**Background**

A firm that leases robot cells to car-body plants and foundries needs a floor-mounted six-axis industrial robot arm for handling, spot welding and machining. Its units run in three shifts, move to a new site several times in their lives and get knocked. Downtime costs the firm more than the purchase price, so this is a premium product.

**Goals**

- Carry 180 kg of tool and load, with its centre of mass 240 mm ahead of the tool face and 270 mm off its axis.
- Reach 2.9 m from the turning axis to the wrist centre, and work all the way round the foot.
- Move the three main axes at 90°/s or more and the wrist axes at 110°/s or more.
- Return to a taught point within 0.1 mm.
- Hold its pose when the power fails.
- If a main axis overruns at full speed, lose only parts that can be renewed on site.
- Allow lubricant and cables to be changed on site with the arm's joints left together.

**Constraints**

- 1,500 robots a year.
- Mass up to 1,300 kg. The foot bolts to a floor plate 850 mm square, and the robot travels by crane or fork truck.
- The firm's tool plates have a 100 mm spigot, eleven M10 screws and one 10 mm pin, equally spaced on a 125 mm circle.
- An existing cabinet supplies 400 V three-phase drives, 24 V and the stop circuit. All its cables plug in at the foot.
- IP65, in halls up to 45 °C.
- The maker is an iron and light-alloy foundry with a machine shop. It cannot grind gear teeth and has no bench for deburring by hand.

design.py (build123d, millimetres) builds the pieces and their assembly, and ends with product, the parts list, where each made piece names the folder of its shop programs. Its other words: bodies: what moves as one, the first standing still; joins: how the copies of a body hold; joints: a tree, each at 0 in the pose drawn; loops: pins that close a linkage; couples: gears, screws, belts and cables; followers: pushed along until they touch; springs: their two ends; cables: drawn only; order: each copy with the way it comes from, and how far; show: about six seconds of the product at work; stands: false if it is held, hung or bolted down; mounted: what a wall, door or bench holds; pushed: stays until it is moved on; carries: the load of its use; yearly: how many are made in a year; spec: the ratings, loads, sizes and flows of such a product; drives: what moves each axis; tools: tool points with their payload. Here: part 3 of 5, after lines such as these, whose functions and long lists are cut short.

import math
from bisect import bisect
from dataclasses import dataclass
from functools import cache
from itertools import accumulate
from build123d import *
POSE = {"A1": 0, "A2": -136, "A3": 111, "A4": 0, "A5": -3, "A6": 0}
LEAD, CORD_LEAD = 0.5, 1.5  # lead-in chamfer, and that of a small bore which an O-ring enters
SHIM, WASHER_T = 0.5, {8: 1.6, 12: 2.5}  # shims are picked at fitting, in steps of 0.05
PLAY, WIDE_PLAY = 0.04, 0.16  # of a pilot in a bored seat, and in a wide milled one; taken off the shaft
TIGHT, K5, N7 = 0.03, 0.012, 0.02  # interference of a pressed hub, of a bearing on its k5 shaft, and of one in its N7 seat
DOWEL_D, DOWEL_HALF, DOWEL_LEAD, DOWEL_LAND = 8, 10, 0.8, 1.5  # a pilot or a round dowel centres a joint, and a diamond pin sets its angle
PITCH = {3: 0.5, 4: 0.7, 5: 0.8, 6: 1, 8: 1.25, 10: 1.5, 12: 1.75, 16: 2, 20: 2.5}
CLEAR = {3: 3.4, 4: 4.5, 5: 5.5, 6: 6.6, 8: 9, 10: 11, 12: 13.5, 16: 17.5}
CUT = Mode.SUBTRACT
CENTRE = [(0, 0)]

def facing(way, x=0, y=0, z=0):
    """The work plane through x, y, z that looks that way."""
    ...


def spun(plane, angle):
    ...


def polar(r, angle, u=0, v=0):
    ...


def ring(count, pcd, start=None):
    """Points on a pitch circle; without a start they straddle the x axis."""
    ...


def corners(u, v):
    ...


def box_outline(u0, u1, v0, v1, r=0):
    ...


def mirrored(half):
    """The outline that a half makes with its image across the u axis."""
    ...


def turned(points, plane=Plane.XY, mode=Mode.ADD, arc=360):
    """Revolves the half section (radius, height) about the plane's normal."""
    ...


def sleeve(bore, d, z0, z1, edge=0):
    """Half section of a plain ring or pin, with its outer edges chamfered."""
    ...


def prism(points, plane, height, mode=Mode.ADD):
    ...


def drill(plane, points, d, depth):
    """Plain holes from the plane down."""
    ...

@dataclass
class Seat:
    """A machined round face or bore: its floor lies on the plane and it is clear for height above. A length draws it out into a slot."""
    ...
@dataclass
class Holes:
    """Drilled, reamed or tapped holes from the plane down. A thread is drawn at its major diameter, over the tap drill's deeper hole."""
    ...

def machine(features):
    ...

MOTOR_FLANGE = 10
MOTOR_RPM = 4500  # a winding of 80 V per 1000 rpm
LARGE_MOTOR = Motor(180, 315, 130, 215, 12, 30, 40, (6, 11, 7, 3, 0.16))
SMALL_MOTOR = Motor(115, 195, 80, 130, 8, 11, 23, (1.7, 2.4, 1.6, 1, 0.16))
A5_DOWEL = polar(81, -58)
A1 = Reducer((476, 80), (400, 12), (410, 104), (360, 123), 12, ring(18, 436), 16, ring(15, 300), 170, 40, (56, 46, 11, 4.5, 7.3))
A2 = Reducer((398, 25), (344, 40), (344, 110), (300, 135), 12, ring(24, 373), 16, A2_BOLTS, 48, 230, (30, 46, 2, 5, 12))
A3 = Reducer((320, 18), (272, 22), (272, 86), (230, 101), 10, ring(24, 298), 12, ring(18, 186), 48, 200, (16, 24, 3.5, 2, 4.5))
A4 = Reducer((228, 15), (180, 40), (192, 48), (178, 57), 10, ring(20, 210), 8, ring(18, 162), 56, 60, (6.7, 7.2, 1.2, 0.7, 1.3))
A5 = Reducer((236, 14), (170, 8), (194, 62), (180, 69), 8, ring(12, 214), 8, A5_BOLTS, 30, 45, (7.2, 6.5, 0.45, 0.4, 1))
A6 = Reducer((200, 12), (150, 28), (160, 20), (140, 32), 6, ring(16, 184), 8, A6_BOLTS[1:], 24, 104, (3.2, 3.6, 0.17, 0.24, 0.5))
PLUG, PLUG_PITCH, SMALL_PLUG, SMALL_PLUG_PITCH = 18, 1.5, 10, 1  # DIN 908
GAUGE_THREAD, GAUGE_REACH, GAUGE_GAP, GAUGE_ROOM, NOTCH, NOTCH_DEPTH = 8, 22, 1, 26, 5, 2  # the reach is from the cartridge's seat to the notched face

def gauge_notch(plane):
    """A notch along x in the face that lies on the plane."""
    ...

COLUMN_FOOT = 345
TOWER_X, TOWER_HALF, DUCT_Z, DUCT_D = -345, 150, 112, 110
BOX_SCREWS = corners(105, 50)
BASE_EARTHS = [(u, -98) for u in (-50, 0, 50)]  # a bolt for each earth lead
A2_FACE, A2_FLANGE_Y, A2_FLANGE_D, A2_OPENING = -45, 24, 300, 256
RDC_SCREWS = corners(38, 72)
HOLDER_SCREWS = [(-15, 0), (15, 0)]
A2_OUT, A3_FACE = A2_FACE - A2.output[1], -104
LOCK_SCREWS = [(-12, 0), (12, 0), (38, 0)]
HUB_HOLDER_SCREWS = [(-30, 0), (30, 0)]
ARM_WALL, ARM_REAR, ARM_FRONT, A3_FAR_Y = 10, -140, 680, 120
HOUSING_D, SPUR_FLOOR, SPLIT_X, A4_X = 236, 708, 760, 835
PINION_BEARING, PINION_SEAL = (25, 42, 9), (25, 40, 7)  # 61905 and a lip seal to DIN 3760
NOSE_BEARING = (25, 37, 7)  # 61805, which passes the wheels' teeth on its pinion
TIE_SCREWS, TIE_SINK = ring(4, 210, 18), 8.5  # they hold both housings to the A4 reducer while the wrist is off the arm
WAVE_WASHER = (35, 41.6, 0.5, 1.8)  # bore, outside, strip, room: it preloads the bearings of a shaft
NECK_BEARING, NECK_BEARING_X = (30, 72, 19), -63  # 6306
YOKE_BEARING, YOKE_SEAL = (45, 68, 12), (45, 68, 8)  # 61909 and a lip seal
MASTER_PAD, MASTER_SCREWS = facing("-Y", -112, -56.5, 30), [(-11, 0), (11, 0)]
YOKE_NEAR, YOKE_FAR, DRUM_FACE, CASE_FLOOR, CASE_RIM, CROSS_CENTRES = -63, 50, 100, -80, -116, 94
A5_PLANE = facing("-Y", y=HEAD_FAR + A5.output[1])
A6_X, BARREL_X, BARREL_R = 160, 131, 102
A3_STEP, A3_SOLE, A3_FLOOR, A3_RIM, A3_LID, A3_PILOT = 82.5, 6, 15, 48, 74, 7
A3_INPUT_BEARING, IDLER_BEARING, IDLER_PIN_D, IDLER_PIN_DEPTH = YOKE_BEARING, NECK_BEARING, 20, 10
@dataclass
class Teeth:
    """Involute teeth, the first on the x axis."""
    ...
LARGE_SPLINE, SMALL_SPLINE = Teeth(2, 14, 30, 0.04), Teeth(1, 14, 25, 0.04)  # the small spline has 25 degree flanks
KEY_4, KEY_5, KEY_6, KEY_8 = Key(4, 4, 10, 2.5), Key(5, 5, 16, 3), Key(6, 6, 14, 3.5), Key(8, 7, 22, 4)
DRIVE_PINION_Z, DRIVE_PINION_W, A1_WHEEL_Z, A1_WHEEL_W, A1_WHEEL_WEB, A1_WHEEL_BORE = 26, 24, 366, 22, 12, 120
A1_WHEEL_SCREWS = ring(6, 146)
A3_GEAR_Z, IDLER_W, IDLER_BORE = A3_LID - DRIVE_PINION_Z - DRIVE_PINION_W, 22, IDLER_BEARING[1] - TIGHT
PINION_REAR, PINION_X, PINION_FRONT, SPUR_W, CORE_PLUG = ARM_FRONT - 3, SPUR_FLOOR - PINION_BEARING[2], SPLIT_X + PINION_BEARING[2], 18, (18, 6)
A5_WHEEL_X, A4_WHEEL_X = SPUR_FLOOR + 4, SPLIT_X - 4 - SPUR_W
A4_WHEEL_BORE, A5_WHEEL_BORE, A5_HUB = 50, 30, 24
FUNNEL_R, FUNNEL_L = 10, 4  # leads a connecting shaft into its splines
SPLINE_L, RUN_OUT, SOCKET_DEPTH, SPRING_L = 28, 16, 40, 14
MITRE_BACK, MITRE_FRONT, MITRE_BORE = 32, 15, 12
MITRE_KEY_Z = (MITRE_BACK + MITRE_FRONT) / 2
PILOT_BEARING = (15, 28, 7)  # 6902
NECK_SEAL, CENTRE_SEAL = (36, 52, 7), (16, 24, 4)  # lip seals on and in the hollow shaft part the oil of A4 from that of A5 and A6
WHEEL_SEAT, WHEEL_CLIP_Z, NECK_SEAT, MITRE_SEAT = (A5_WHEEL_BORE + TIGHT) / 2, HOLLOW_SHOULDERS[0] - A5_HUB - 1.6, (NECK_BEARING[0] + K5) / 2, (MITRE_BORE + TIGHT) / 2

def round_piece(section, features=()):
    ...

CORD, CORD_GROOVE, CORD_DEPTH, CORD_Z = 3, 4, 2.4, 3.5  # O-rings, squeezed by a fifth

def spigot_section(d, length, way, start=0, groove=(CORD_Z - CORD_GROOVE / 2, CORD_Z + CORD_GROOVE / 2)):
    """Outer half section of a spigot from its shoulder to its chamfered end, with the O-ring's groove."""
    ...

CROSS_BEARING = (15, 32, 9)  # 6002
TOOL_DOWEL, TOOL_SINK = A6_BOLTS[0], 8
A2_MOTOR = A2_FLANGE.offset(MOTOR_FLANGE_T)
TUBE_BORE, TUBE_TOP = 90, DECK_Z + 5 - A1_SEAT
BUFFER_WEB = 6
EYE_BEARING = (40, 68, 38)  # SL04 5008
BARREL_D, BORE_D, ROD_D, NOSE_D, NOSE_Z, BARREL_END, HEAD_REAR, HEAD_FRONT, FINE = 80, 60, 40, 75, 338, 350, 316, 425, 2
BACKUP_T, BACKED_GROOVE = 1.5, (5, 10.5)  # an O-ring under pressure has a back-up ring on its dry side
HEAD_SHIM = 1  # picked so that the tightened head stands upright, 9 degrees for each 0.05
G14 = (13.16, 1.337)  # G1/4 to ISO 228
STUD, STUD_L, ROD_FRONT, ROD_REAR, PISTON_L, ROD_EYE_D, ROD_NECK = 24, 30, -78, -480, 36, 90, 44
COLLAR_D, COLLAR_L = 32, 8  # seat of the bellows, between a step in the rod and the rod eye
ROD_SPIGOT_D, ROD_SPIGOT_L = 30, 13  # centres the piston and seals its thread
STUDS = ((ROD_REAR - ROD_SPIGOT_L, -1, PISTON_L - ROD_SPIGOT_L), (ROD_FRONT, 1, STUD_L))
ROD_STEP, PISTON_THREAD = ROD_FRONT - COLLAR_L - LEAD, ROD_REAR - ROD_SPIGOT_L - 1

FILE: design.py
# The six folds have 400 of wall: the bellows closes to 78 and opens to 317 over the rod's stroke.
BELLOWS_WALL, CUFF_Z, CUFF_R, CUFF_L, FOLD, VALLEY, CRESTS = 2, 412, 49.5, 20, 20, 24, (62, 65, 65, 62, 53, 38)
BELLOWS_L, COLLAR_R = CUFF_L + FOLD * len(CRESTS) + COLLAR_L, COLLAR_D / 2 - 0.3
BREATHER = Holes("breather", Plane.XY.offset(BELLOWS_L), [(0, 22)], 3, COLLAR_L)


def folds(out):
    """One face of the bellows from its cuff to its collar: the inside (out 0) or the outside (out the wall)."""
    rest, tight = BELLOWS_WALL - out, FOLD / 4 - BELLOWS_WALL / 2
    points = [(CUFF_R + out, 0)]
    for k, crest in enumerate(CRESTS):
        rise, fall = CUFF_L + FOLD * k + rest, CUFF_L + FOLD * (k + 0.5) + out
        points += [(points[-1][0], rise, tight + rest), (crest - rest, rise, tight + out), (crest - rest, fall, tight + out), (VALLEY + out, fall, tight + rest)]
    return points


BELLOWS_INSIDE = [*folds(0), (VALLEY, BELLOWS_L - COLLAR_L), (COLLAR_R, BELLOWS_L - COLLAR_L), (COLLAR_R, BELLOWS_L)]


def make_bellows():
    return round_piece([*folds(BELLOWS_WALL), (VALLEY + BELLOWS_WALL, BELLOWS_L), *BELLOWS_INSIDE[::-1]], [BREATHER])


# ---------------------------------------------------------------- plates and boxes

PLATE_T, LOCK_T, MASTER_T = 6, 6, 4
CLIP_SIZES, CLIP_TAB = {"Riser clip": (35, 27.5, 20.5), "Cable clip": (30, 25, 18)}, 2  # bore, reach and rise; the lining squeezes the bundle
REAR_EYELET, EYELET_D = (-72, -52), 54
DECK_CLIP, HUB_CLIP = (-14, -81), (39, -93)


def plate(points, thickness, holes):
    """A flat piece with holes (points, diameter)."""
    with BuildPart() as piece:
        prism(points, Plane.XY, thickness)
        for at, d in holes:
            drill(Plane.XY.offset(thickness), at, d, thickness)
    return piece.part


def make_lock_plate():
    return plate(box_outline(-49, 49, -30, 30, 30), LOCK_T, [(LOCK_SCREWS, CLEAR[8])])


def make_mastering_plate():
    return plate([(-17, -6, 2), (17, -6, 2), (17, 6, 2), (3, 6), (0, 2), (-3, 6), (-17, 6, 2)], MASTER_T, [(MASTER_SCREWS, CLEAR[4])])


def make_rear_holder():
    return plate([(30, 15, 8), (-32, 15, 12), (-112, -28, 26), (-112, -92, 30), (-45, -92, 30), (-12, -24, 20), (30, -15, 8)], PLATE_T, [(HOLDER_SCREWS, CLEAR[6]), ([REAR_EYELET], EYELET_D)])


def make_deck_holder():
    return plate([(30, 13, 5), (-44, 13, 5), (-44, -13, 5), (-28, -20, 8), (-28, -128, 8), (0, -128, 8), (0, -20, 8), (30, -13, 5)], PLATE_T, [(HOLDER_SCREWS, CLEAR[6]), ([DECK_CLIP], 6)])


def make_hub_holder():
    return plate([(-44, 13, 8), (-44, -22, 8), (16, -26, 8), (4, -76, 8), (30, -106, 8), (54, -100, 8), (54, -4, 8), (42, 13, 8)], PLATE_T, [(HUB_HOLDER_SCREWS, CLEAR[6]), ([HUB_CLIP], 6)])


SHEET, BEND_R, LIP, CLINCH_HOLE = 2, 2.5, 24, 5.4
END_FOAM, END_GAP, LIP_FOAM, LIP_GAP, LID_SPACER = 4, 2.75, 3, 2, 8  # closed-cell gaskets, squeezed by a third


@dataclass
class Channel:
    """A bent U: its web lies on z = 0 and its legs rise at both ends of x. With lips, their ends are turned in."""

    span: float
    height: float
    width: float
    lips: bool = False

    def fold(self):
        x, h, outer = self.span / 2, self.height, BEND_R + SHEET
        top = [(x, h, outer), (x - LIP, h), (x - LIP, h - SHEET), (x - SHEET, h - SHEET, BEND_R)] if self.lips else [(x, h), (x - SHEET, h)]
        side = [(x, 0, outer), *top, (x - SHEET, SHEET, BEND_R)]
        prism(side + [(-p[0], *p[1:]) for p in side[::-1]], facing("-Y", y=self.width / 2), self.width)

    @property
    def lid_screws(self):
        return corners(self.span / 2 - LIP + 9, self.width / 2 - 20)

    @property
    def lid(self):
        return Channel(self.width + 2 * SHEET + 2 * END_GAP, self.height + LIP_GAP + SHEET, self.span)

    @property
    def lid_place(self):
        return Pos(0, 0, self.lid.height) * Rot(180, 0, 90)

    def end_gasket(self):
        return plate(corners(self.span / 2, self.height / 2), END_FOAM, [])

    def lip_gasket(self):
        return plate(box_outline(self.span / 2 - LIP, self.span / 2, -self.width / 2 - 2, self.width / 2 + 2), LIP_FOAM, [(self.lid_screws[::3], LID_SPACER)])


BOX, RDC = Channel(2 * TOWER_HALF, 121, 262, True), Channel(150, 78, 190, True)
BOX_Z, ENTRY_HOLE = 176, 80
BOX_PLANE = facing("-X", TOWER_X, 0, BOX_Z)
BOX_HOLES = [(u, v + BOX_Z - DUCT_Z) for u, v in BOX_SCREWS]
MOTOR_SOCKET, DATA_SOCKET, SPARE_HOLES = (BOX_Z - DUCT_Z, 0), (-10, 60), [(-70, 45), (-70, -45)]
MAIN_EARTH = facing("-X", BOX.span / 2 - SHEET, 30, 70)  # on the fixed far wall
SOCKET_WINDOW, SOCKET_SCREWS = (35, 112), [(MOTOR_SOCKET[0] + u, v) for u, v in corners(16, 65)]  # bulkhead housing of size 24 B
BOARD, BOARD_T, BOARD_HOLES, STANDOFF = (96, 160), 1.6, corners(42, 56), 12
RDC_GROMMET, GROMMET_HOLE = facing("+X", RDC.span / 2, 30, 46), 40


def make_connector_box():
    with BuildPart() as box:
        BOX.fold()
        drill(Plane.XY.offset(SHEET), [(0, BOX_Z - DUCT_Z)], ENTRY_HOLE, SHEET)
        drill(Plane.XY.offset(SHEET), BOX_HOLES, CLEAR[6], SHEET)
        drill(Plane.XY.offset(SHEET), [(u, v + BOX_Z - DUCT_Z) for u, v in BASE_EARTHS], CLEAR[8], SHEET)
        drill(MAIN_EARTH, CENTRE, CLEAR[8], SHEET)
        drill(Plane.XY.offset(BOX.height), BOX.lid_screws, CLINCH_HOLE, SHEET)
    return box.part


def make_connector_panel():
    web = Plane.XY.offset(SHEET)
    with BuildPart() as panel:
        BOX.lid.fold()
        prism([(MOTOR_SOCKET[0] + u, v, 2) for u, v in corners(SOCKET_WINDOW[0] / 2, SOCKET_WINDOW[1] / 2)], Plane.XY, SHEET, CUT)
        drill(web, [(v, u) for u, v in BOX.lid_screws], CLEAR[4], SHEET)
        drill(web, SOCKET_SCREWS, CLINCH_HOLE, SHEET)
        drill(web, [DATA_SOCKET, *SPARE_HOLES], 20.4, SHEET)
    return panel.part


def make_converter_box():
    with BuildPart() as box:
        RDC.fold()
        drill(Plane.XY.offset(SHEET), RDC_SCREWS, CLEAR[6], SHEET)
        drill(Plane.XY.offset(SHEET), BOARD_HOLES, 4.2, SHEET)
        drill(Plane.XY.offset(RDC.height), RDC.lid_screws, CLINCH_HOLE, SHEET)
        drill(RDC_GROMMET, CENTRE, GROMMET_HOLE, SHEET)
    return box.part


def make_converter_lid():
    with BuildPart() as lid:
        RDC.lid.fold()
        drill(Plane.XY.offset(SHEET), [(v, u) for u, v in RDC.lid_screws], CLEAR[4], SHEET)
    return lid.part


def make_panel_end_gasket():
    return BOX.end_gasket()


def make_panel_lip_gasket():
    return BOX.lip_gasket()


def make_lid_end_gasket():
    return RDC.end_gasket()


def make_lid_lip_gasket():
    return RDC.lip_gasket()


def make_resolver_board():
    return plate([(u, v) for u, v in corners(BOARD[0] / 2, BOARD[1] / 2)], BOARD_T, [(BOARD_HOLES, 3.2)])


BOARD_SOCKETS = {axis: (-28, -62.5 + 25 * k) for k, axis in enumerate(POSE)} | {"data": (8, 70)}

# ---------------------------------------------------------------- bought servomotors

SPIGOT_L, SHAFT_L, SOCKET_L, SIGNAL_SOCKET = 7, 55, 10, 23
PLUGS = {23: (14, 17, 52), 40: (23, 26, 76)}  # by thread: radius of the nut, height and reach of the cable outlet

def motor_sizes(motor):
    """Radius of the room inside, of the rotor and of the shaft; then the heights at which stator, brake and body end."""
    return round(0.43 * motor.square), round(0.26 * motor.square), 17 if motor is LARGE_MOTOR else 12.5, *(-round(f * motor.length) for f in (0.64, 0.8, 0.88))


def motor_sockets(motor):
    """The planes of the power and the resolver socket."""
    return [Plane((motor.square / 2, side * (PLUGS[motor.socket][0] + 3), -round(0.78 * motor.length)), x_dir=(0, 0, 1), z_dir=(1, 0, 0)) for side in (1, -1)]


def make_motor_housing(motor):
    room, _, shaft, stator_end, brake_end, body_end = motor_sizes(motor)
    half, notch = motor.square / 2, round(motor.pcd / 2 * math.sqrt(0.5) - motor.screw)
    fluted = lambda h: [(u * c - v * s, u * s + v * c, r) for c, s in ((1, 0), (0, 1), (-1, 0), (0, -1)) for u, v, r in ((h, notch, 3), (notch, notch, motor.screw), (notch, h, 3))]
    with BuildPart() as housing:
        prism(box_outline(-half, half, -half, half, half / 5), Plane.XY.offset(-MOTOR_FLANGE), MOTOR_FLANGE)
        drill(Plane.XY, ring(4, motor.pcd), CLEAR[motor.screw], MOTOR_FLANGE)
        for top, bottom, h in ((-MOTOR_FLANGE, -36, half), (-36, stator_end, half - 2), (stator_end, body_end, half)):
            prism(fluted(h), Plane.XY.offset(bottom), top - bottom)
        turned([(0, -motor.length), (room - 4, -motor.length, 6), (room, body_end), (0, body_end)])
        turned([(0, 0), *spigot_section(motor.spigot, SPIGOT_L, 1), (0, SPIGOT_L)])
        turned([(0, SPIGOT_L), (shaft + 0.03, SPIGOT_L), (shaft + 0.03, -16), (room, -16), (room, brake_end), (shaft + 0.03, brake_end), (shaft + 0.03, body_end), (30, body_end), (30, 4 - motor.length), (0, 4 - motor.length)], mode=CUT)
    return housing.part


def make_motor_stator(motor):
    room, rotor, _, end, _, _ = motor_sizes(motor)
    return round_piece([(rotor + 1, -34), (rotor + 4, -34), (rotor + 4, -20, 5), (room - 3, -20, 5), (room - 3, -34), (room, -34), (room, end + 16), (room - 3, end + 16), (room - 3, end + 2, 5),
                        (rotor + 4, end + 2, 5), (rotor + 4, end + 16), (rotor + 1, end + 16)])


def make_motor_brake(motor):
    room, rotor, shaft, top, end, _ = motor_sizes(motor)
    return round_piece([(shaft + 3, end), (room, end), (room, top - 1), (shaft + 3, top - 1), (shaft + 3, top - 4.8), (rotor + 9, top - 4.8), (rotor + 9, top - 9.2), (shaft + 3, top - 9.2)])


def make_motor_resolver(motor):
    _, _, shaft, _, _, top = motor_sizes(motor)
    return round_piece(sleeve(2 * shaft + 7, 60, top - 16, top))


NOSE_R, NOSE_CLIP = LARGE_SPLINE.tip, DRIVE_PINION_Z + DRIVE_PINION_W
SPLINED_NOSE = [(NOSE_R, DRIVE_PINION_Z), (NOSE_R, NOSE_CLIP), (15.15, NOSE_CLIP), (15.15, NOSE_CLIP + 1.6), (NOSE_R, NOSE_CLIP + 1.6), (NOSE_R, SHAFT_L - 1), (NOSE_R - 1, SHAFT_L), (0, SHAFT_L)]


def make_motor_rotor(motor):
    _, rotor, shaft, end, _, body_end = motor_sizes(motor)
    nose = [(shaft, DRIVE_PINION_Z), *SPLINED_NOSE]
    with BuildPart() as part:
        turned([(0, body_end - 16), (shaft + 3, body_end - 16), (shaft + 3, body_end - 0.1), (shaft, body_end - 0.1), (shaft, end - 9), (rotor + 8, end - 9), (rotor + 8, end - 5), (shaft, end - 5),
                (shaft, end + 16), (rotor, end + 16), (rotor, -34), (shaft + 3, -34), (shaft + 3, -16.1), (shaft, -16.1), *(nose if motor is LARGE_MOTOR else [(shaft, SPIGOT_L), (0, SPIGOT_L)])])
        if motor is LARGE_MOTOR:
            LARGE_SPLINE.cut(DRIVE_PINION_Z, SHAFT_L)
        else:
            prism(SMALL_SPLINE.socket(), Plane.XY.offset(-SOCKET_DEPTH), SOCKET_DEPTH + SPIGOT_L, CUT)
            turned([(0, SPIGOT_L - FUNNEL_L), (6, SPIGOT_L - FUNNEL_L), (FUNNEL_R, SPIGOT_L), (0, SPIGOT_L)], mode=CUT)
    return part.part


def make_motor_plug(size):
    r, rise, reach = PLUGS[size]
    with BuildPart() as plug:
        turned([(0, 0), (r, 0), (r, rise + r - 2, 6), (0, rise + r - 2)])
        turned([(0, 0), (r - 3, 0), (r - 3, reach - 16), (r - 2, reach - 16), (r - 2, reach - 6), (r - 5, reach), (0, reach)], facing("+X", z=rise))
        drill(Plane.XY.offset(SOCKET_L), CENTRE, size, SOCKET_L)
    return plug.part


def make_motor_socket(size):
    return round_piece(sleeve(0, size, 0, SOCKET_L, LEAD))


# ---------------------------------------------------------------- bought cycloidal reducers


def reducer_sizes(unit):
    """Radii of the main bearings' bore and outside, their width, and the heights between which they stand."""
    size = min(unit.barrel[0], unit.spigot[0])
    rear, front = -unit.spigot[1] + (1 if unit is A2 else 8), unit.output[1] - 2 * unit.out_screw - 4
    return round(0.38 * size), round(0.45 * size), round((front - rear) / 4), rear, front


RING_PINS, THROW, DISC_GAP = 24, 0.8, 0.5
A1_DRAIN = Plane(Rot(0, 0, -100) * facing("+X", A1.flange[0] / 2 - 22, 0, 54).location)  # in a notch on the far side
A4_CARRIER_BORE = 49  # lays bare the end of the input, which is backed there while its wheel is pressed on
FACE_RINGS = {"A2": 255, "A4": 100, "A5": 130}  # O-rings in the output faces that oil reaches


def pin_ring(unit):
    """Radii of the pins' circle and of a pin."""
    inner, outer, *_ = reducer_sizes(unit)
    return (inner + outer) / 2 + 1, round(inner / 40)


def posts(unit, z, grow=0):
    """The three posts that join the carrier's flanges through the discs."""
    inner = reducer_sizes(unit)[0]
    with BuildSketch(Plane.XY.offset(z)) as sectors:
        Circle(0.92 * inner + grow)
        Circle(0.74 * inner - grow, mode=CUT)
        with PolarLocations(inner, 3):
            Rectangle(inner, 0.62 * inner - 2 * grow, mode=CUT)
    return sectors.sketch


def make_cycloid_disc(unit):
    (circle, pin), (_, _, width, rear, front), lobes = pin_ring(unit), reducer_sizes(unit), RING_PINS - 1
    tip, thickness = circle - pin - THROW - 0.2, (front - rear) / 2 - width - DISC_GAP
    with BuildPart() as disc:
        with BuildSketch():
            Circle(tip)
            with PolarLocations(tip + pin, lobes):
                Circle(2 * pin, mode=CUT)
        extrude(amount=thickness)
        extrude(posts(unit, 0, THROW + 0.1), thickness, mode=CUT)
        drill(Plane.XY.offset(thickness), CENTRE, unit.shaft + 2 * THROW + 0.2, thickness)
    return disc.part


def make_reducer_case(unit):
    (circle, pin), (_, outer, width, rear, front) = pin_ring(unit), reducer_sizes(unit)
    (flange, t), (barrel, lip), mouth = unit.flange, unit.barrel, max(unit.output[0] / 2 + 4, outer + 1)
    back = [(outer, -unit.spigot[1])] if unit is A2 else [(outer, rear - 0.2), (unit.shaft / 2 + 0.03, rear - 0.2), (unit.shaft / 2 + 0.03, -unit.spigot[1])]
    with BuildPart() as case:
        turned([*back, *spigot_section(*unit.spigot, -1)[::-1], *sleeve(0, flange, 0, t, 1)[1:-1], ((barrel - WIDE_PLAY) / 2, t), ((barrel - WIDE_PLAY) / 2, lip - 1), (barrel / 2 - 1, lip),
                (mouth, lip), (mouth, front - 1), (outer, front - 1), (outer, front - width), (circle, front - width), (circle, rear + width), (outer, rear + width)])
        with BuildSketch(Plane.XY.offset(rear + width)):
            with PolarLocations(circle, RING_PINS, 180 / RING_PINS):
                Circle(pin)
        extrude(amount=front - rear - 2 * width)
        drill(Plane.XY.offset(t), unit.case_holes, CLEAR[unit.case_screw], t)
        if unit is not A2:
            drill(Plane.XY.offset(rear), ring(4, 2 * circle - 2, 0), 8, unit.spigot[1] + rear)  # oil ways through the back wall
        if unit is A4:
            drill(Plane.XY.offset(t), TIE_SCREWS, 8, t)
            machine([gauge_notch(facing("+Z", barrel / 2, 0, lip))])
        if unit is A6:
            machine([gauge_notch(spun(facing("-X", -flange / 2, 0, t / 2), 90))])
        if unit is A1:
            with BuildSketch(Plane.XY.offset(t)):
                with PolarLocations(flange / 2, len(unit.case_holes)):
                    RectangleRounded(44, 34, 5)
            extrude(amount=-44, mode=CUT)
            drill(A1_DRAIN, CENTRE, PLUG, 14)
            drill(A1_DRAIN, CENTRE, 10, 54)
    return case.part


def make_reducer_carrier(unit, pilot=(0, 0), bore=0, seal=0):
    inner, _, width, rear, front = reducer_sizes(unit)
    (d, face), play = unit.output, WIDE_PLAY if unit in (A1, A2, A3) else PLAY
    with BuildPart() as carrier:
        turned([(0, rear), (inner, rear), (inner, front), ((d - play) / 2, front), ((d - play) / 2, face - 1), (d / 2 - 1, face), (0, face)])
        turned(sleeve(0, 2 * inner, rear + width, front - width), mode=CUT)
        extrude(posts(unit, rear + width), front - rear - 2 * width)
        if pilot[0]:
            turned([(0, face), ((pilot[0] - play) / 2, face), ((pilot[0] - play) / 2, face + pilot[1] - LEAD), (pilot[0] / 2 - LEAD, face + pilot[1]), (0, face + pilot[1])])
        drill(Plane.XY.offset(front), CENTRE, unit.shaft + 0.06, front - rear)
        if seal:
            middle = seal - 2 * CORD_DEPTH + CORD
            turned(sleeve(middle - CORD_GROOVE, middle + CORD_GROOVE, face - CORD_DEPTH, face), mode=CUT)
        if bore:
            drill(Plane.XY.offset(face + pilot[1]), CENTRE, bore, face + pilot[1] - front)
        if unit is A1:
            machine([Seat("cable tube bore", Plane.XY.offset(front), bore, face - front, CORD_LEAD)])
        if unit is A4:
            machine([Seat("seal seat", Plane.XY.offset(face + pilot[1] - NECK_SEAL[2] - LEAD), NECK_SEAL[1], NECK_SEAL[2] + LEAD, LEAD)])
        if unit is A5:
            drill(Plane.XY.offset(face), [(A5_DOWEL[0], -A5_DOWEL[1])], DOWEL_D, DOWEL_HALF + 1)
        if unit is A2:
            drill(Plane.XY.offset(face), unit.out_holes, CLEAR[unit.out_screw], face - rear)
            drill(Plane.XY.offset(A2_BOLT_SEAT), unit.out_holes, 25, A2_BOLT_SEAT - rear)
        else:
            drill(Plane.XY.offset(face), unit.out_holes, unit.out_screw, 2 * unit.out_screw + 2)
        if unit is A6:
            drill(Plane.XY.offset(face), [TOOL_DOWEL], DOWEL_D, DOWEL_HALF + 1)
            drill(Plane.XY.offset(face), CENTRE, SMALL_PLUG, face - front)  # a pin backs the input here while its gear is pressed on
    return carrier.part


A2_BOLT_SEAT = -22


def make_main_bearing(unit):
    inner, outer, width, _, _ = reducer_sizes(unit)
    middle = (inner + outer) / 2
    return round_piece([(inner + 0.03, 0), (middle - 1, 0), (middle - 1, 1), (middle + 1, 1), (middle + 1, 0), (outer, 0), (outer, width - 0.05),
                        (middle + 1, width - 0.05), (middle + 1, width - 1), (middle - 1, width - 1), (middle - 1, width - 0.05), (inner + 0.03, width - 0.05)])


def make_lip_seal(bore, d, width, oversize=0.2):
    r, w = bore / 2, (d + oversize - bore) / 2
    return round_piece([(r + 0.1 * w, 0), (r + w, 0), (r + w, width), (r + 0.7 * w, width), (r + 0.5 * w, 0.5 * width), (r + 0.3 * w, width), (r + 0.1 * w, width), (r - 0.12 * w, 0.8 * width)])


def make_u_ring(bore, d, width):
    """Drawn free: each lip stands 0.6 beyond the face that it seals on."""
    inner, outer = bore / 2, d / 2
    return round_piece([(inner + 0.1, 0), (outer - 0.1, 0), (outer + 0.6, width - 1), (outer - 1, width), ((inner + outer) / 2, width / 2), (inner + 1, width), (inner - 0.6, width - 1)])


def make_output_seal(unit):
    return make_lip_seal(unit.output[0] - WIDE_PLAY, max(unit.output[0] + 8, 2 * reducer_sizes(unit)[1] + 2), 7, 0)


def make_a1_input():
    top, front = COLUMN_FOOT - A1_WHEEL_Z, reducer_sizes(A1)[4] - 0.1
    with BuildPart() as shaft:
        turned([(53, top - 10), ((A1_WHEEL_BORE - PLAY) / 2, top - 10), ((A1_WHEEL_BORE - PLAY) / 2, top), *input_collars(A1, top), (A1.shaft / 2, front), (53, front)])
        drill(Plane.XY.offset(top + 16), A1_WHEEL_SCREWS, 8, 16)
    return shaft.part


def input_collars(unit, end):
    """Outer half section of an input shaft from its rear end to the case's back wall."""
    r, back = unit.shaft / 2, -unit.spigot[1] - 0.05
    return [(r, end), (r, back - 1), (r + 2, back - 1), (r + 2, back), (r, back)]


def make_a2_input():
    """The input gear, which takes the motor's toothed shaft."""
    end, front = A2_FACE - A2_MOTOR.origin.Y + DRIVE_PINION_Z, reducer_sizes(A2)[4] - 0.1
    with BuildPart() as shaft:
        turned(sleeve(0, A2.shaft, end, front, 1))
        prism(LARGE_SPLINE.socket(), Plane.XY.offset(end), SHAFT_L - DRIVE_PINION_Z + 3, CUT)
    return shaft.part


def make_a3_input():
    """The long input shaft, which comes loose with its reducer and ends like a motor's."""
    face, front, journal = A3_FACE - A3_FAR_Y, reducer_sizes(A3)[4] - 0.1, (A3_INPUT_BEARING[0] + K5) / 2
    nose, shoulder = [(r, face - A3_GEAR_Z + DRIVE_PINION_Z - z) for r, z in SPLINED_NOSE], face - A3_FLOOR + A3_INPUT_BEARING[2]
    with BuildPart() as shaft:
        turned([(0, front), (A3.shaft / 2 - 1, front), (A3.shaft / 2, front - 1), (A3.shaft / 2, shoulder), (journal, shoulder), (journal, nose[0][1] + 1), (journal - 1, nose[0][1]), *nose])
        LARGE_SPLINE.cut(nose[-1][1], nose[0][1])
    return shaft.part


def make_a4_input():
    end, front = A4_WHEEL_X - A4_X, reducer_sizes(A4)[4] - 0.1
    with BuildPart() as shaft:
        turned([(19, end), (A4_WHEEL_BORE / 2 - LEAD, end), ((A4_WHEEL_BORE + TIGHT) / 2, end + LEAD), ((A4_WHEEL_BORE + TIGHT) / 2, end + SPUR_W), *input_collars(A4, end + SPUR_W), (A4.shaft / 2, front), (19, front)])
        add(KEY_6.place(A4_WHEEL_BORE, end + SPUR_W / 2) * make_key(KEY_6))
    return shaft.part


WHEEL_BACK, WHEEL_FRONT, WHEEL_BORE = 40, 25, 20
WHEEL_KEY_Z = A5_PLANE.origin.Y - (WHEEL_BACK + WHEEL_FRONT - SHIM) / 2


def make_a5_input():
    apex, (_, _, _, rear, front) = A5_PLANE.origin.Y, reducer_sizes(A5)
    with BuildPart() as shaft:
        turned([(0, -A5.spigot[1] - 3), *input_collars(A5, -A5.spigot[1] - 3), (A5.shaft / 2, front - 0.1), (13, front - 0.1), (13, apex - WHEEL_BACK), ((WHEEL_BORE + TIGHT) / 2, apex - WHEEL_BACK),
                ((WHEEL_BORE + TIGHT) / 2, apex - WHEEL_FRONT), (0, apex - WHEEL_FRONT)])
        KEY_6.seat(WHEEL_BORE, WHEEL_KEY_Z)
    return shaft.part


def make_a6_input():
    apex, front = CROSS_CENTRES - A6_X, reducer_sizes(A6)[4] - 0.1
    with BuildPart() as shaft:
        turned([(0, apex + MITRE_FRONT), (MITRE_SEAT, apex + MITRE_FRONT), (MITRE_SEAT, apex + MITRE_BACK), *input_collars(A6, apex + MITRE_BACK), (A6.shaft / 2, front), (0, front)])
        KEY_4.seat(MITRE_BORE, apex + MITRE_KEY_Z)
    return shaft.part


# ---------------------------------------------------------------- bought bevel gears, in lapped pairs, each set by a shim behind it

BEVEL_PINION, BEVEL_WHEEL, MITRE_TEETH = 20, 30, 20


def make_bevel_gear(module, count, mate, face, front, back, hub, bore, key, spin=0, pilot=None):
    """A straight bevel gear with its apex at the origin and its back on +z. Pilot: a bearing seat in its front (diameter, depth)."""
    cone, pitch = math.atan2(count, mate), module * count / 2
    slant, crown = pitch / math.sin(cone), pitch / math.cos(cone)
    form, small = Teeth(module, 2 * crown / module, backlash=0.12 * module), 1 - face / slant
    on_back_cone = lambda rise: (pitch + rise * math.cos(cone), slant * math.cos(cone) - rise * math.sin(cone))
    flank = [polar(crown + f * module, form.half_angle(crown + f * module)) for f in (-1.5, -0.6, 0, 0.5, 0.95)]
    section = [Vector(on_back_cone(u - crown)[0], v, on_back_cone(u - crown)[1]) for u, v in flank + [(u, -v) for u, v in flank[::-1]]]
    (root_r, root_z), (rim_r, rim_z) = on_back_cone(-1.25 * module), on_back_cone(-2.2 * module)
    with BuildPart() as gear:
        turned([(0, front), (root_r * small - 1, front), (root_r * small, root_z * small), (root_r + 0.1, root_z + 0.1), (rim_r + 0.1, rim_z + 0.1), (hub[0] / 2, rim_z + 0.1), (hub[0] / 2, back - 1), (hub[1] / 2, back), (0, back)])
        tooth = Solid.make_loft([Wire.make_polygon([p * f for p in section]) for f in (1, small + 0.01)], ruled=True)
        add([tooth.rotate(Axis.Z, 360 * (k + spin) / count) for k in range(count)])
        seat, depth = pilot or (bore, 0)
        drill(Plane.XY.offset(back), CENTRE, bore, back - front - depth)
        drill(Plane.XY.offset(back), CENTRE, seat, back)
        key.way(bore, front + 2 * depth, back)
    return gear.part


def make_mitre_gear():
    return make_bevel_gear(2, MITRE_TEETH, MITRE_TEETH, 8, MITRE_FRONT, MITRE_BACK - SHIM, (26, 19), MITRE_BORE, KEY_4, 0.25)


def make_a5_bevel_pinion():
    return make_bevel_gear(3, BEVEL_PINION, BEVEL_WHEEL, 14, MITRE_BACK, -NECK_BEARING_X - SHIM, (46, 42), NECK_BEARING[0] - TIGHT, KEY_6, 0, (PILOT_BEARING[1] - N7, PILOT_BEARING[2]))


def make_a5_bevel_wheel():
    return make_bevel_gear(3, BEVEL_WHEEL, BEVEL_PINION, 14, WHEEL_FRONT, WHEEL_BACK - SHIM, (44, 40), WHEEL_BORE, KEY_6, 0.5)


# ---------------------------------------------------------------- standard parts

HEADS = {3: (5.5, 2.5), 4: (7, 3), 5: (8.5, 4), 6: (10, 5), 8: (13, 6), 10: (16, 8), 12: (18, 10), 16: (24, 14)}  # ISO 4762: head, key
BUTTONS = {4: (7.6, 2.2, 2.5), 5: (9.5, 2.75, 3), 6: (10.5, 3.3, 4)}  # ISO 7380: head, height, key


def hexagon(flats):
    return ring(6, flats / math.cos(math.pi / 6), 0)


def make_screw(kind, d, length):
    with BuildPart() as screw:
        shank = [(0, -length), (d / 2 - 0.5, -length), (d / 2, 0.5 - length), (d / 2, 0)]
        if kind == "ISO4017":
            turned([*shank, (0, 0)])
            prism(hexagon(13), Plane.XY, 5.3)
        else:
            head, height, key = BUTTONS[d] if kind == "ISO7380" else (HEADS[d][0], d, HEADS[d][1])
            crown = [(head / 2, 0.3 * height), (0.65 * key, height)] if kind == "ISO7380" else [(head / 2, 0.9 * d), (head / 2 - 0.1 * d, d)]
            turned([*shank, (head / 2, 0), *crown, (0, height)])
            prism(hexagon(key), Plane.XY.offset(0.45 * height), height, CUT)
    return screw.part


def make_nut(d, flats, height):
    return plate(hexagon(flats), height, [(CENTRE, d)])


def make_bearing_ring(sizes, outer):
    bore, d, width = sizes
    gap, edge = 0.03 * outer, d / 2 if outer else bore / 2
    race, track, lead = bore / 2 + 0.16 * (d - bore) + gap, bore / 2 + 0.1 * (d - bore) + gap, -0.3 if outer else LEAD
    half = [(edge, abs(lead)), (edge + lead, 0), (race, 0), (race, 0.3 * width + gap), (track, 0.3 * width + gap)]
    return round_piece(half + [(r, width - z) for r, z in half[::-1]])


def make_key(key):
    return plate(box_outline(-key.length / 2, key.length / 2, -key.width / 2, key.width / 2, key.width / 2), key.height, [])


def make_slit_ring(groove, width, thickness, arc=335):
    with BuildPart() as clip:
        turned(sleeve(groove, groove + 2 * width, 0, thickness), arc=arc)
    return clip.part


def make_o_ring(bore):
    with BuildPart() as seal:
        Torus(bore / 2 - CORD_DEPTH + CORD / 2, CORD / 2)
    return seal.part


def make_grommet(hole, bore, wall, cables=()):
    neck, lip = hole / 2 + 0.8, hole / 2 + 4
    return round_piece([(bore / 2, -wall - 3), (lip, -wall - 3, 1), (lip, -wall), (neck, -wall), (neck, 0), (lip, 0), (lip, 3, 1), (bore / 2, 3)], cables)


def make_cable_sleeve(cables):
    return round_piece([(0, -18), (19, -18), (21.6, -13), (21.6, 0), (25, 0), (25, 3, 1), (0, 3)], cables)


def make_flat_ring(bore, d, thickness):
    return round_piece(sleeve(bore, d, 0, thickness))


def make_shim(bore, d, thickness):
    return make_flat_ring(bore + 0.1, d - 0.2, thickness)


def make_backup_ring(d):
    return make_slit_ring(d - 2 * CORD_DEPTH, CORD_DEPTH, BACKUP_T, 359)


def make_sealing_cap():
    r, height = CORE_PLUG[0] / 2 + 0.05, CORE_PLUG[1] - 1
    return round_piece([(0, 0), (r, 0, 0.5), (r, height), (r - 1, height), (r - 1, 1), (0, 1)])


def make_bonded_seal(bore, d, thickness, lip):
    """The steel ring, or the rubber lip inside it, which stands out on both sides until it is tightened."""
    web, proud = bore + 0.36 * (d - bore), 0.15 * thickness
    return round_piece(sleeve(bore, web, -proud, thickness + proud) if lip else sleeve(web, d, 0, thickness))


def make_diamond_pin():
    """Its round shank lies under z = 0. Its head is relieved along x and bears on two lands."""
    r, head = (DOWEL_D + TIGHT) / 2, (DOWEL_D - PLAY) / 2
    with BuildPart() as pin:
        turned([(0, 0), (head, 0), (head, DOWEL_HALF - 2 * DOWEL_LEAD), (r - DOWEL_LEAD, DOWEL_HALF), (0, DOWEL_HALF)])
        prism(mirrored([(r - DOWEL_LEAD, 0), (DOWEL_LAND / 2, r), (-DOWEL_LAND / 2, r), (DOWEL_LEAD - r, 0)]), Plane.XY, DOWEL_HALF, Mode.INTERSECT)
        turned([(0, -DOWEL_HALF), (r - DOWEL_LEAD, -DOWEL_HALF), (r, DOWEL_LEAD - DOWEL_HALF), (r, 0), (0, 0)])
    return pin.part


def make_clinch_nut():
    return round_piece([(2, -0.9), (CLINCH_HOLE / 2, -0.9), (CLINCH_HOLE / 2, 0), (3.95, 0), (3.95, 2), (2, 2)])


def make_p_clip(bore, reach, rise):
    with BuildPart() as clip:
        turned(sleeve(bore, 2 * rise, -7.5, 7.5), facing("+Y", -reach, 0, rise + 0.1))
        prism([(-reach, -7), (8, -7, 5), (8, 7, 5), (-reach, 7)], Plane.XY, CLIP_TAB)
        drill(Plane.XY.offset(CLIP_TAB), CENTRE, 6.4, CLIP_TAB)
    return clip.part


def make_oil_plug(d, length, head, height, key):
    with BuildPart() as plug:
        turned([(0, -length), (d / 2 - 1, -length), (d / 2, 1 - length), (d / 2, 0), (head / 2, 0), (head / 2, height, 0.8), (0, height)])
        prism(hexagon(key), Plane.XY.offset(height - key + 0.5), key, CUT)
    return plug.part


def make_mastering_cartridge():
    tip = GAUGE_GAP - GAUGE_REACH
    with BuildPart() as gauge:
        add(make_fitting(GAUGE_THREAD, 10, 13, 14, 15))
        turned([(0, tip), (0.5, tip), (3, tip + 2.5), (3, -10), (0, -10)])
    return gauge.part


def make_wave_washer():
    """Three waves, drawn 0.2 higher than their room."""
    bore, d, strip, room = WAVE_WASHER
    rise = (room + 0.2 - strip) / 2
    rims = [Edge.make_spline([(*polar(r, a), rise * (1 + math.cos(math.radians(3 * a)))) for a in range(0, 360, 10)], periodic=True) for r in (bore / 2, d / 2)]
    with BuildPart() as washer:
        extrude(Face.make_surface_from_curves(*rims), strip, dir=(0, 0, 1))
    return washer.part


LUG_T, LUG_REACH, LUG_RISE, LOCK_WASHER_T = 2, 23.5, 3.9, 2


def make_earth_lug():
    barrel = facing("+X", LUG_REACH, 0, LUG_RISE)
    with BuildPart() as lug:
        prism(mirrored([(-6.5, -6.5, 6), (7, -6.5, 4), (LUG_REACH - 11, -2.5), (LUG_REACH, -2.5)]), Plane.XY, LUG_T)
        turned(sleeve(0, 7.5, -11, 0), barrel)
        drill(barrel, CENTRE, 5.5, 11)
        drill(Plane.XY.offset(LUG_T), CENTRE, 8.4, LUG_T)
    return lug.part


def make_edge_bush():
    r = TUBE_BORE / 2
    return round_piece([(r - 5, -14, 2), (r + 0.2, -14), (r + 0.2, 0), (r + 4, 0), (r + 4, 6, 2), (r - 5, 6, 6)])


def make_fitting(thread, length, flats, cap, height):
    """A screwed-in hexagon with a round cap: filling valve, grease nipple, data socket."""
    with BuildPart() as fitting:
        turned(sleeve(0, thread, -length, 0))
        prism(hexagon(flats), Plane.XY, height / 3)
        turned([(0, height / 3), (cap / 2, height / 3), (cap / 2, height, 2), (0, height)])
    return fitting.part


PORT_STUD = 13


def make_accumulator():
    with BuildPart() as shell:
        turned([(0, -PORT_STUD), (PLUG / 2, -PORT_STUD), (PLUG / 2, 0), (13.5, 0), (13.5, 22), (64, 36, 50), (64, 142, 50), (11, 156), (11, 161, 2), (0, 161)])
        prism(hexagon(30), Plane.XY.offset(9), 12)
        turned([(0, -PORT_STUD), (4, -PORT_STUD), (4, 26), (58, 41, 44), (58, 137, 44), (0, 152)], mode=CUT)
    return shell.part


DIAL = facing("-Y", 0, 0, 40)


def make_gauge_case():
    with BuildPart() as case:
        turned(sleeve(0, G14[0], -PORT_STUD, 0))
        turned(sleeve(0, 21, 0, 3))
        prism(box_outline(-7, 7, -7, 7, 1), Plane.XY, 14)
        turned([(0, -10), (30, -10, 3), (30, 12), (32, 12), (32, 19, 2), (27.5, 19), (27.5, 10), (0, 10)], DIAL)
    return case.part


def make_gauge_dial():
    with BuildPart() as dial:
        turned(sleeve(3, 55, 10, 14), DIAL)
        with BuildSketch(DIAL.offset(14)):
            with PolarLocations(22, 9, -45, 270, endpoint=True):
                Rectangle(6, 1)
        extrude(amount=-0.3, mode=CUT)
    return dial.part


def make_gauge_pointer():
    with BuildPart() as pointer:
        prism([(-9, -2), (22, -0.5), (22, 0.5), (-9, 2)], spun(DIAL.offset(14), 95), 1)
        turned([(0, 10), (1.5, 10), (1.5, 14), (3.5, 14), (3.5, 16), (0, 16)], DIAL)
    return pointer.part


def make_band_clamp():
    r = CUFF_R + BELLOWS_WALL
    with BuildPart() as clamp:
        turned(sleeve(2 * r, 2 * r + 1.6, 0, 9))
        prism(box_outline(-12, 12, -r - 9, -r - 0.4, 2), Plane.XY, 9)
    return clamp.part


def make_motor_connector():
    with BuildPart() as housing:
        prism([(u, v, 3) for u, v in corners(21.5, 70)], Plane.XY, 4)
        prism([(u, v, 4) for u, v in corners(21.5, 59)], Plane.XY, 28)
        prism([(u, v, 3) for u, v in corners(17, 55)], Plane.XY.offset(-14), 14)
        prism([(u, v, 2) for u, v in corners(17.5, 55)], Plane.XY.offset(12), 16, CUT)
        drill(Plane.XY.offset(4), corners(16, 65), CLEAR[4], 4)
        with BuildSketch(Plane.XY.offset(12)):
            with GridLocations(0, 17, 1, 6):
                RectangleRounded(28, 14, 1)
        extrude(amount=12)
    return housing.part


# ---------------------------------------------------------------- parts list

WHITE, BLACK = "#e9e7ea paint", "black paint"
IRON, ALLOY, GEAR_STEEL, SHAFT_STEEL, PLATE_STEEL, WELD_STEEL = "ductile iron", "aluminium A356", "case-hardening steel 16MnCr5", "alloy steel 42CrMo4", "mild steel S235", "structural steel S355"
PIECES, PLACES, BODIES, JOINS = {}, {}, {"base": []}, []


def thread(male, d, pitch, start, end):
    return {"male": male, "d": d, "pitch": pitch, "from": list(start), "to": list(end)}


def axial_thread(male, d, pitch, z0, z1):
    return thread(male, d, pitch, (0, 0, z0), (0, 0, z1))


def tapped(points, d, z0, z1):
    return [thread(False, d, PITCH[d], (u, v, z0), (u, v, z1)) for u, v in points]


def made(material, finish, *names):
    PIECES.update({name: {"folder": name.lower().replace(" ", "_"), "material": material, "finish": finish} for name in names})


def bought(name, sold_as, grams, material="steel", finish="steel", **more):
    PIECES[name] = {"bought": sold_as, "material": material, "finish": finish, "grams": round(grams, 1), **more}


made(IRON, BLACK, "Base")
made(IRON, WHITE, "Column", "Link arm", "Arm housing", "Wrist body")
made(ALLOY, WHITE, "Spur gear housing", "A4 housing", "Swivel housing", "Drum cover", "A3 gear case", "A3 gear lid")  # the foundry heat-treats them to T6
made("aluminium 5052-H32", WHITE, "Side cover")
made("aluminium 6061-T6", WHITE, "Motor flange")
made("aluminium 6061-T6", "aluminium", "Neck spacer")
made("rubber NBR", "black rubber", "Side gasket", "Bellows")
made("rubber NBR", "#e9e7ea plastic", "Buffer")
made("foam", "black rubber", "Panel end gasket", "Panel lip gasket", "Lid end gasket", "Lid lip gasket")
made(GEAR_STEEL, "steel", "Drive pinion", "A1 centre gear", "A3 idler", "A4 pinion", "A5 pinion", "A4 wheel", "A5 wheel", "A6 driving gear", "A6 driven gear")
made(SHAFT_STEEL, "steel", "Shaft end", "Hollow shaft", "Centre shaft", "Cross shaft", "Idler pin", "Rod pin", "Pivot pin")  # quenched and tempered as sold, 30 HRC
made(SHAFT_STEEL, "blackened steel", "Tool flange")
made(SHAFT_STEEL, BLACK, "Rod eye")
made(SHAFT_STEEL, "chrome", "Piston rod")
made("steel C45", "steel", "Bearing cartridge", "Piston")
made("steel C45", BLACK, "Cylinder head", "Pivot cap")
made(WELD_STEEL, BLACK, "Rear eye", "Cylinder tube", "Track cover")
made(WELD_STEEL, "steel", "Shaft tube")
made(WELD_STEEL, "blackened steel", "Cable tube", "Stop slider")
made(WELD_STEEL, WHITE, "Stop dog", "Cartridge holder")
made(PLATE_STEEL, BLACK, "Lock plate", "Mastering plate", "Rear holder", "Deck holder", "Hub holder")
made("steel DC01", BLACK, "Connector box", "Connector panel", "Converter box", "Converter lid")
made("FR4", "green plastic", "Resolver board")
BARREL_THREAD = HEAD_REAR - 2
PIECES["Piston rod"]["threads"] = [axial_thread(True, STUD, FINE, z + 4 * way, z + length * way) for z, way, length in STUDS]
PIECES["Piston"]["threads"] = [axial_thread(False, STUD, FINE, PISTON_THREAD, ROD_REAR - PISTON_L)]
PIECES["Rod eye"]["threads"] = [axial_thread(False, STUD, FINE, ROD_FRONT, ROD_FRONT + STUD_L + 3)]
PIECES["Cylinder tube"]["threads"] = [axial_thread(True, BARREL_D, FINE, BARREL_THREAD, NOSE_Z - 1)]
PIECES["Cylinder head"]["threads"] = [axial_thread(False, BARREL_D, FINE, HEAD_REAR, NOSE_Z - 4)]

for size, motor in (("Large", LARGE_MOTOR), ("Small", SMALL_MOTOR)):
    sold_as = f"AC servomotor {motor.square} square, {motor.torque} N m, 400 V, wound for {MOTOR_RPM} rpm, with resolver and 24 V spring brake"
    for part, kg, finish in zip(("housing", "stator", "rotor", "brake", "resolver"), motor.kg, (BLACK, "copper", "steel", "blackened steel", "brass")):
        bought(f"{size} motor {part}", sold_as, 1000 * kg, "aluminium" if part == "housing" else "steel", finish)
    for d in sorted({motor.socket, SIGNAL_SOCKET}):
        bought(f"{size} motor socket M{d}", sold_as, d * d / 25, "brass", "nickel", threads=[axial_thread(True, d, 1, 0, SOCKET_L)])
REDUCERS = {"A1": A1, "A2": A2, "A3": A3, "A4": A4, "A5": A5, "A6": A6}
for axis, unit in REDUCERS.items():
    sold_as = f"cycloidal reducer {unit.flange[0]}, ratio {unit.ratio}, with angular-contact main bearings and output seal"
    for part, kg in zip(("case", "carrier", "input", "main bearing", "disc"), unit.kg):
        bought(f"{axis} reducer {part}", sold_as, 1000 * kg, finish=WHITE if part in ("case", "carrier") else "steel")
    bought(f"{axis} reducer seal", sold_as, unit.output[0] / 6, "rubber", "black rubber")
    if unit is not A2:
        PIECES[f"{axis} reducer carrier"]["threads"] = tapped(unit.out_holes, unit.out_screw, unit.output[1], unit.output[1] - 2 * unit.out_screw - 2)
PIECES["A1 reducer case"]["threads"] = [thread(False, PLUG, PLUG_PITCH, A1_DRAIN.origin, A1_DRAIN.offset(-14).origin)]
PIECES["A6 reducer carrier"]["threads"].append(axial_thread(False, SMALL_PLUG, SMALL_PLUG_PITCH, A6.output[1], reducer_sizes(A6)[4]))
PIECES["A4 reducer case"]["threads"] = tapped(TIE_SCREWS, 8, 0, A4.flange[1])
PIECES["A1 reducer input"]["threads"] = tapped(A1_WHEEL_SCREWS, 8, COLUMN_FOOT - A1_WHEEL_Z, COLUMN_FOOT - A1_WHEEL_Z + 16)
BEARINGS = {"61905": (PINION_BEARING, 42), "61805": (NOSE_BEARING, 22), "6306": (NECK_BEARING, 350), "61909": (YOKE_BEARING, 130), "61902": (PILOT_BEARING, 16), "6002": (CROSS_BEARING, 30), "SL04 5008": (EYE_BEARING, 540)}
SUFFIXES = {"61905": " C3", "61909": " C3", "6306": " C3", "61902": " C3", "SL04 5008": "-PP"}
for number, (sizes, grams) in BEARINGS.items():
    for part, share in (("inner", 0.27), ("outer", 0.73)):
        bought(f"Bearing {number} {part} ring", f"{'cylindrical roller' if sizes is EYE_BEARING else 'deep groove ball'} bearing {number}{SUFFIXES.get(number, '')}, {sizes[0]} x {sizes[1]} x {sizes[2]}", share * grams)
bought("Mitre gear", "mitre gear, module 2, 20 teeth, hardened and lapped, ground bore 12 with keyway", 80)
bought("A5 bevel pinion", "bevel gear, module 3, 20 teeth, hardened and lapped, ground bore 30 R6 with keyway", 280)
bought("A5 bevel wheel", "bevel gear, module 3, 30 teeth, hardened and lapped, ground bore 20 with keyway", 470)
for key in (KEY_4, KEY_5, KEY_6, KEY_8):
    bought(f"Key {key.width}", f"parallel key DIN6885 A {key.width} x {key.height} x {key.length}, steel C45", 0.007 * key.width * key.height * key.length)
bought("Circlip 15", "shaft circlip DIN 471 15 x 1, groove 14.3 x 1.1", 0.7, "spring steel", "blackened steel", flexible=True)
bought("Circlip 30", "shaft circlip DIN 471 30 x 1.5, groove 28.6 x 1.6", 3.3, "spring steel", "blackened steel", flexible=True)
bought("Circlip 32", "shaft circlip DIN 471 32 x 1.5, groove 30.3 x 1.6", 3.5, "spring steel", "blackened steel", flexible=True)
bought("Shaft spring", "compression spring 1.4 x 11 x 20 free, 14 fitted", 2, "spring steel")
bought("Tube seal", "radial lip seal 100 x 120 x 12 with dust lip, FKM", 91, "rubber", "black rubber")
bought("Pinion seal", "rotary shaft seal 25 x 40 x 7, type A, FKM", 12, "rubber", "black rubber")
bought("Yoke seal", "rotary shaft seal 45 x 68 x 8, type AS, FKM", 34, "rubber", "black rubber")
bought("Neck seal", "rotary shaft seal 36 x 52 x 7, type A, FKM", 17, "rubber", "black rubber")
bought("Centre seal", "rotary shaft seal 16 x 24 x 4, type A, FKM", 3, "rubber", "black rubber")
bought("Wave washer", "wave spring washer for bearing 6004, 41.6 x 35 x 0.5, 75 N", 1.6, "spring steel", "blackened steel", flexible=True)
SHIMS = {12: (18, SHIM), 20: (28, SHIM), 30: (42, SHIM), 56: (72, SHIM), BORE_D: (NOSE_D, HEAD_SHIM)}
for bore, (outside, t) in SHIMS.items():
    bought(f"Shim {bore}", f"shim ring {bore} x {outside} x {t}, steel, DIN 988", 0.006 * (outside**2 - bore**2) * t)
for d in (ROD_SPIGOT_D, NOSE_D):
    bought(f"Back-up ring {d}", f"slit back-up ring {d - 2 * CORD_DEPTH} x {d} x {BACKUP_T}, PTFE", d / 42, "PTFE", "white plastic", flexible=True)
bought("Sealing cap", "sealing cap DIN 443, 18", 4, finish="zinc steel")

COPPER_RINGS, BONDED_SEALS = {PLUG: (18.2, 22, 1.5), SMALL_PLUG: (10.2, 14, 1)}, {"M18": (18.7, 26, 1.5), "G14": (13.7, 20.6, 2)}
for d, (_, outside, t) in COPPER_RINGS.items():
    bought(f"Sealing ring {d}", f"flat sealing ring DIN 7603 {d} x {outside} x {t}, copper, for M{d}", 0.06 * d * t, "copper", "copper")
for size, (bore, outside, t) in BONDED_SEALS.items():
    sold_as = f"bonded seal {size.replace('G14', 'G 1/4')}, {bore} x {outside} x {t}, nitrile, 400 bar"
    bought(f"Bonded seal {size} ring", sold_as, 2, finish="zinc steel")
    bought(f"Bonded seal {size} lip", sold_as, 0.2, "rubber", "black rubber")
bought("Rod seal", "hydraulic rod seal 40 x 50 x 7, polyurethane u-cup, 400 bar", 4.8, "rubber", "black rubber")
bought("Piston seal", "hydraulic piston seal 50 x 60 x 7, polyurethane u-cup, 400 bar", 5.8, "rubber", "black rubber")
bought("Guide ring", "slit piston guide ring 57 x 60 x 9.7, PTFE", 5, "PTFE", "brown plastic", flexible=True)
bought("Rod bush", "wrapped bush 40 x 44 x 20, steel-backed PTFE", 38, finish="bronze")
bought("Accumulator", "diaphragm accumulator 1 l, 350 bar, nitrogen at 160 bar, M18x1.5", 3400, finish=BLACK, threads=[axial_thread(True, PLUG, PLUG_PITCH, 0, -PORT_STUD)])
for part, grams, finish in (("case", 190, "stainless steel"), ("dial", 6, "white paint"), ("pointer", 0.4, BLACK)):
    bought(f"Gauge {part}", "glycerine-filled pressure gauge 63, 0 to 400 bar, G1/4 below", grams, "stainless steel 304", finish)
PIECES["Gauge case"]["threads"] = [axial_thread(True, *G14, 0, -PORT_STUD)]
bought("Filling valve", "test coupling G1/4 with cap, 630 bar", 70, finish="yellow plastic", threads=[axial_thread(True, *G14, 0, -PORT_STUD)])
bought("Grease nipple", "grease nipple M8x1 with dust cap", 8, finish="yellow plastic", threads=[axial_thread(True, 8, 1, 0, -6)])
bought("Rod eye nipple", "short straight grease nipple M6, hexagon 7", 3, finish="zinc steel", threads=[axial_thread(True, 6, 1, 0, -5.5)])
bought("Diamond pin", "diamond locating pin 8 x 20, hardened and ground, shank s6", 6)
bought("Lid spacer", "spacer sleeve 4.3 x 8 x 2", 0.6, finish="zinc steel")
bought("Mastering cartridge", "gauge cartridge M8 with sprung pin and cap", 20, finish=WHITE, threads=[axial_thread(True, GAUGE_THREAD, PITCH[GAUGE_THREAD], 0, -10)])
bought("Oil plug", "screw plug DIN908 M18x1.5, steel, hexagon socket 8", 32, finish="zinc steel", threads=[axial_thread(True, PLUG, PLUG_PITCH, -2.25, -12)])
bought("Small oil plug", "screw plug DIN908 M10x1, steel, hexagon socket 5", 7, finish=WHITE, threads=[axial_thread(True, SMALL_PLUG, SMALL_PLUG_PITCH, -1.5, -8)])
bought("Earth lug", "bare ring terminal 16 mm2, M8", 5, "copper", "nickel")
bought("Earth lock washer", "spring lock washer M8, DIN 127 B, 8.1 x 14.8 x 2", 1.6, "spring steel", "zinc steel")
bought("Edge bush", "push-in cable protection bush for a tube of bore 90", 40, "rubber", "black rubber")
bought("Band clamp", "worm-drive hose clip 90 to 110, 9 wide", 28, finish="blackened steel", flexible=True)
bought("Riser clip", "rubber-lined cable clip 35, band 15 wide, M6", 23, finish="black rubber")
bought("Cable clip", "rubber-lined cable clip 30, band 15 wide, M6", 20, finish="black rubber")
for d, amps, grams in ((23, 30, 110), (40, 75, 380)):
    bought(f"Motor plug M{d}", f"angled circular plug M{d}, keyed, with coupling nut, 630 V {amps} A", grams, "zinc", BLACK, threads=[axial_thread(False, d, 1, 0, SOCKET_L)])
bought("Motor connector", "heavy-duty bulkhead connector 24 B, keyed, six modules for motor and brake, 690 V 70 A", 420, "aluminium", "grey paint")
bought("Data connector", "circular panel socket, keyed, 17 pins, M20x1.5, 60 V 7 A", 60, "brass", "nickel", threads=[axial_thread(True, 20, 1.5, 0, -10)])
bought("Connector nut", "lock nut M20x1.5, brass", 6, "brass", "nickel", threads=[axial_thread(False, 20, 1.5, 0, 4)])
for name, sold_as in (("Blind grommet", "blind grommet for a hole of 20.4"), ("Holder grommet", "slit rubber grommet 54 x 48 x 6"), ("Box grommet", "slit sealing grommet 40 for seven cables"),
                      ("Duct grommet", "slit sealing grommet 80 for nine cables"), ("Arm grommet", "slit sealing grommet 40 for two cables")):
    bought(name, sold_as, 8, "rubber", "black rubber")
PIECES.update({"Dowel": {"bought": "ISO2338 8x20"}, "Clinch nut": {"bought": "CLINCH M4"}, "Standoff": {"bought": f"STANDOFF M3x{STANDOFF}"}, "Earth nut": {"bought": "ISO4032 M8"}, "Earth washer": {"bought": "ISO7089 M8"}})
PIECES.update({f"Washer M{d}": {"bought": f"ISO7089 M{d}", "finish": WHITE} for d in WASHER_T})  # 300 HV

# ---------------------------------------------------------------- fitting: each step places its copies and says which way they come

SEALANT = "glue"  # anaerobic flange sealant, which keeps the oil in while the screws hold
FLIP = Rot(180, 0, 0)
WORLD = Location()


def at(frame, plane, z=0, spin=0):
    return frame * plane.location * Pos(0, 0, z) * Rot(0, 0, spin)


def pattern(place, points):
    return [place * Pos(u, v) for u, v in points]


def direction(place, local=(0, 0, 1)):
    return (place * Pos(*local)).position - place.position


def via(body, frame, point, heading):
    """A point of a cable's way, with its heading."""
    return body, (frame * Pos(*point)).position, direction(frame, heading).normalized()


def place(piece, body, location):
    PLACES.setdefault(piece, []).append(location)
    BODIES.setdefault(body, []).append(last(piece))
    return last(piece)


def last(piece):
    return f"{piece}-{len(PLACES[piece])}"


def step(copies, location, travel, local=(0, 0, 1)):
    """They come from the side to which the location's z points, or from the other if travel is negative."""
    return {"put": copies, "from": list(direction(location, local) * math.copysign(1, travel)), "travel": abs(travel)} if travel else {"put": copies}


def put(piece, body, locations, travel=0, join=None, local=(0, 0, 1)):
    locations = locations if isinstance(locations, list) else [locations]
    copies = [place(piece, body, location) for location in locations]
    JOINS.extend([copy, last(join[1]), join[0]] for copy in copies if join)
    return step(copies, locations[0], travel, local)


def group(name, location, travel, *steps, local=(0, 0, 1), **more):
    return {"group": name, "steps": list(steps)}, step([f"@{name}"], location, travel, local) | more


# Cap screws are of class 12.9. Every thread, the counterbalance's too, is set with medium-strength locking adhesive.
def screws(d, length, body, location, points, kind="ISO4762", finish="blackened steel"):
    name = f"{ {'ISO4762': 'Cap screw', 'ISO7380': 'Button screw', 'ISO4017': 'Hexagon bolt'}[kind]} M{d}x{length}"
    PIECES.setdefault(name, {"bought": f"{kind} M{d}x{length}", "finish": finish})
    return put(name, body, pattern(location, points), length + 10)


def washered(d, length, body, location, points, **more):
    """Screws whose heads bear on light alloy have hardened washers."""
    return put(f"Washer M{d}", body, pattern(location, points), 20), screws(d, length, body, location * Pos(0, 0, WASHER_T[d]), points, **more)


def earth_bolt(name, body, location, length=16, kind="ISO4017"):
    """One lead's ring terminal under a bolt that holds nothing else."""
    LUGS[name] = [[via(body, location, (LUG_REACH, 0, LUG_RISE), (heading, 0, 0))] for heading in (1, -1)]
    stack = list(accumulate((0, LUG_T, WASHER_T[8], LOCK_WASHER_T)))
    return [*[put(piece, body, location * Pos(0, 0, z), 10) for piece, z in zip(("Earth lug", "Earth washer", "Earth lock washer"), stack)],
            screws(8, length, body, location * Pos(0, 0, stack[-1]), CENTRE, kind, "zinc steel")]


def screws_by_sectors(count, d, length, body, location, points, **more):
    """A circle of screws round the neck, so many at a time."""
    return [screws(d, length, body, location, points[k:k + count], **more) for k in range(0, len(points), count)]


def bearing(number, inner_body, outer_body, location, travel, on=None, within=None):
    inner, outer = place(f"Bearing {number} inner ring", inner_body, location), place(f"Bearing {number} outer ring", outer_body, location)
    JOINS.extend([race, last(seat), "press"] for race, seat in ((inner, on), (outer, within)) if seat)
    return step([inner, outer], location, travel)


def o_ring(bore, body, location, travel=60):
    """The ring in the groove of a spigot that points along the location's z."""
    name = f"O-ring {bore - 5}x{CORD}"
    PIECES[name] = {"bought": f"ORING {bore - 5}x{CORD}"}
    return put(name, body, location * Pos(0, 0, CORD_Z), travel)


def backed_ring(bore, body, location, wet_tip):
    """The O-ring and back-up ring of a spigot that points along the location's z; the oil is at its tip, or at its shoulder."""
    near, far = BACKED_GROOVE
    backup, cord = (near, far - CORD_GROOVE / 2) if wet_tip else (far - BACKUP_T, near + CORD_GROOVE / 2)
    return put(f"Back-up ring {bore}", body, location * Pos(0, 0, backup), 60), o_ring(bore, body, location * Pos(0, 0, cord - CORD_Z))


def face_ring(axis, body, carrier):
    return o_ring(FACE_RINGS[axis], body, carrier * Pos(0, 0, REDUCERS[axis].output[1] - CORD_DEPTH + CORD / 2 - CORD_Z))


def plug(body, location, piece="Oil plug", d=PLUG):
    return put(f"Sealing ring {d}", body, location, 30), put(piece, body, location * Pos(0, 0, COPPER_RINGS[d][2]), 40)


def small_plugs(body, frame, planes):
    return [fitted for plane in planes for fitted in plug(body, at(frame, plane), "Small oil plug", SMALL_PLUG)]


def ported(size, location, *pieces):
    """A fitting of the counterbalance on its bonded seal."""
    seal = [place(f"Bonded seal {size} {part}", "cylinder", location) for part in ("ring", "lip")]
    return step(seal, location, 10), step([place(piece, "cylinder", location * Pos(0, 0, BONDED_SEALS[size][2])) for piece in pieces], location, 30)


def buffers(body, frame, planes):
    return [fitted for plane in planes for fitted in (put("Buffer", body, at(frame, plane), 35), screws(6, 16, body, at(frame, plane, BUFFER_WEB), CENTRE, "ISO7380"))]
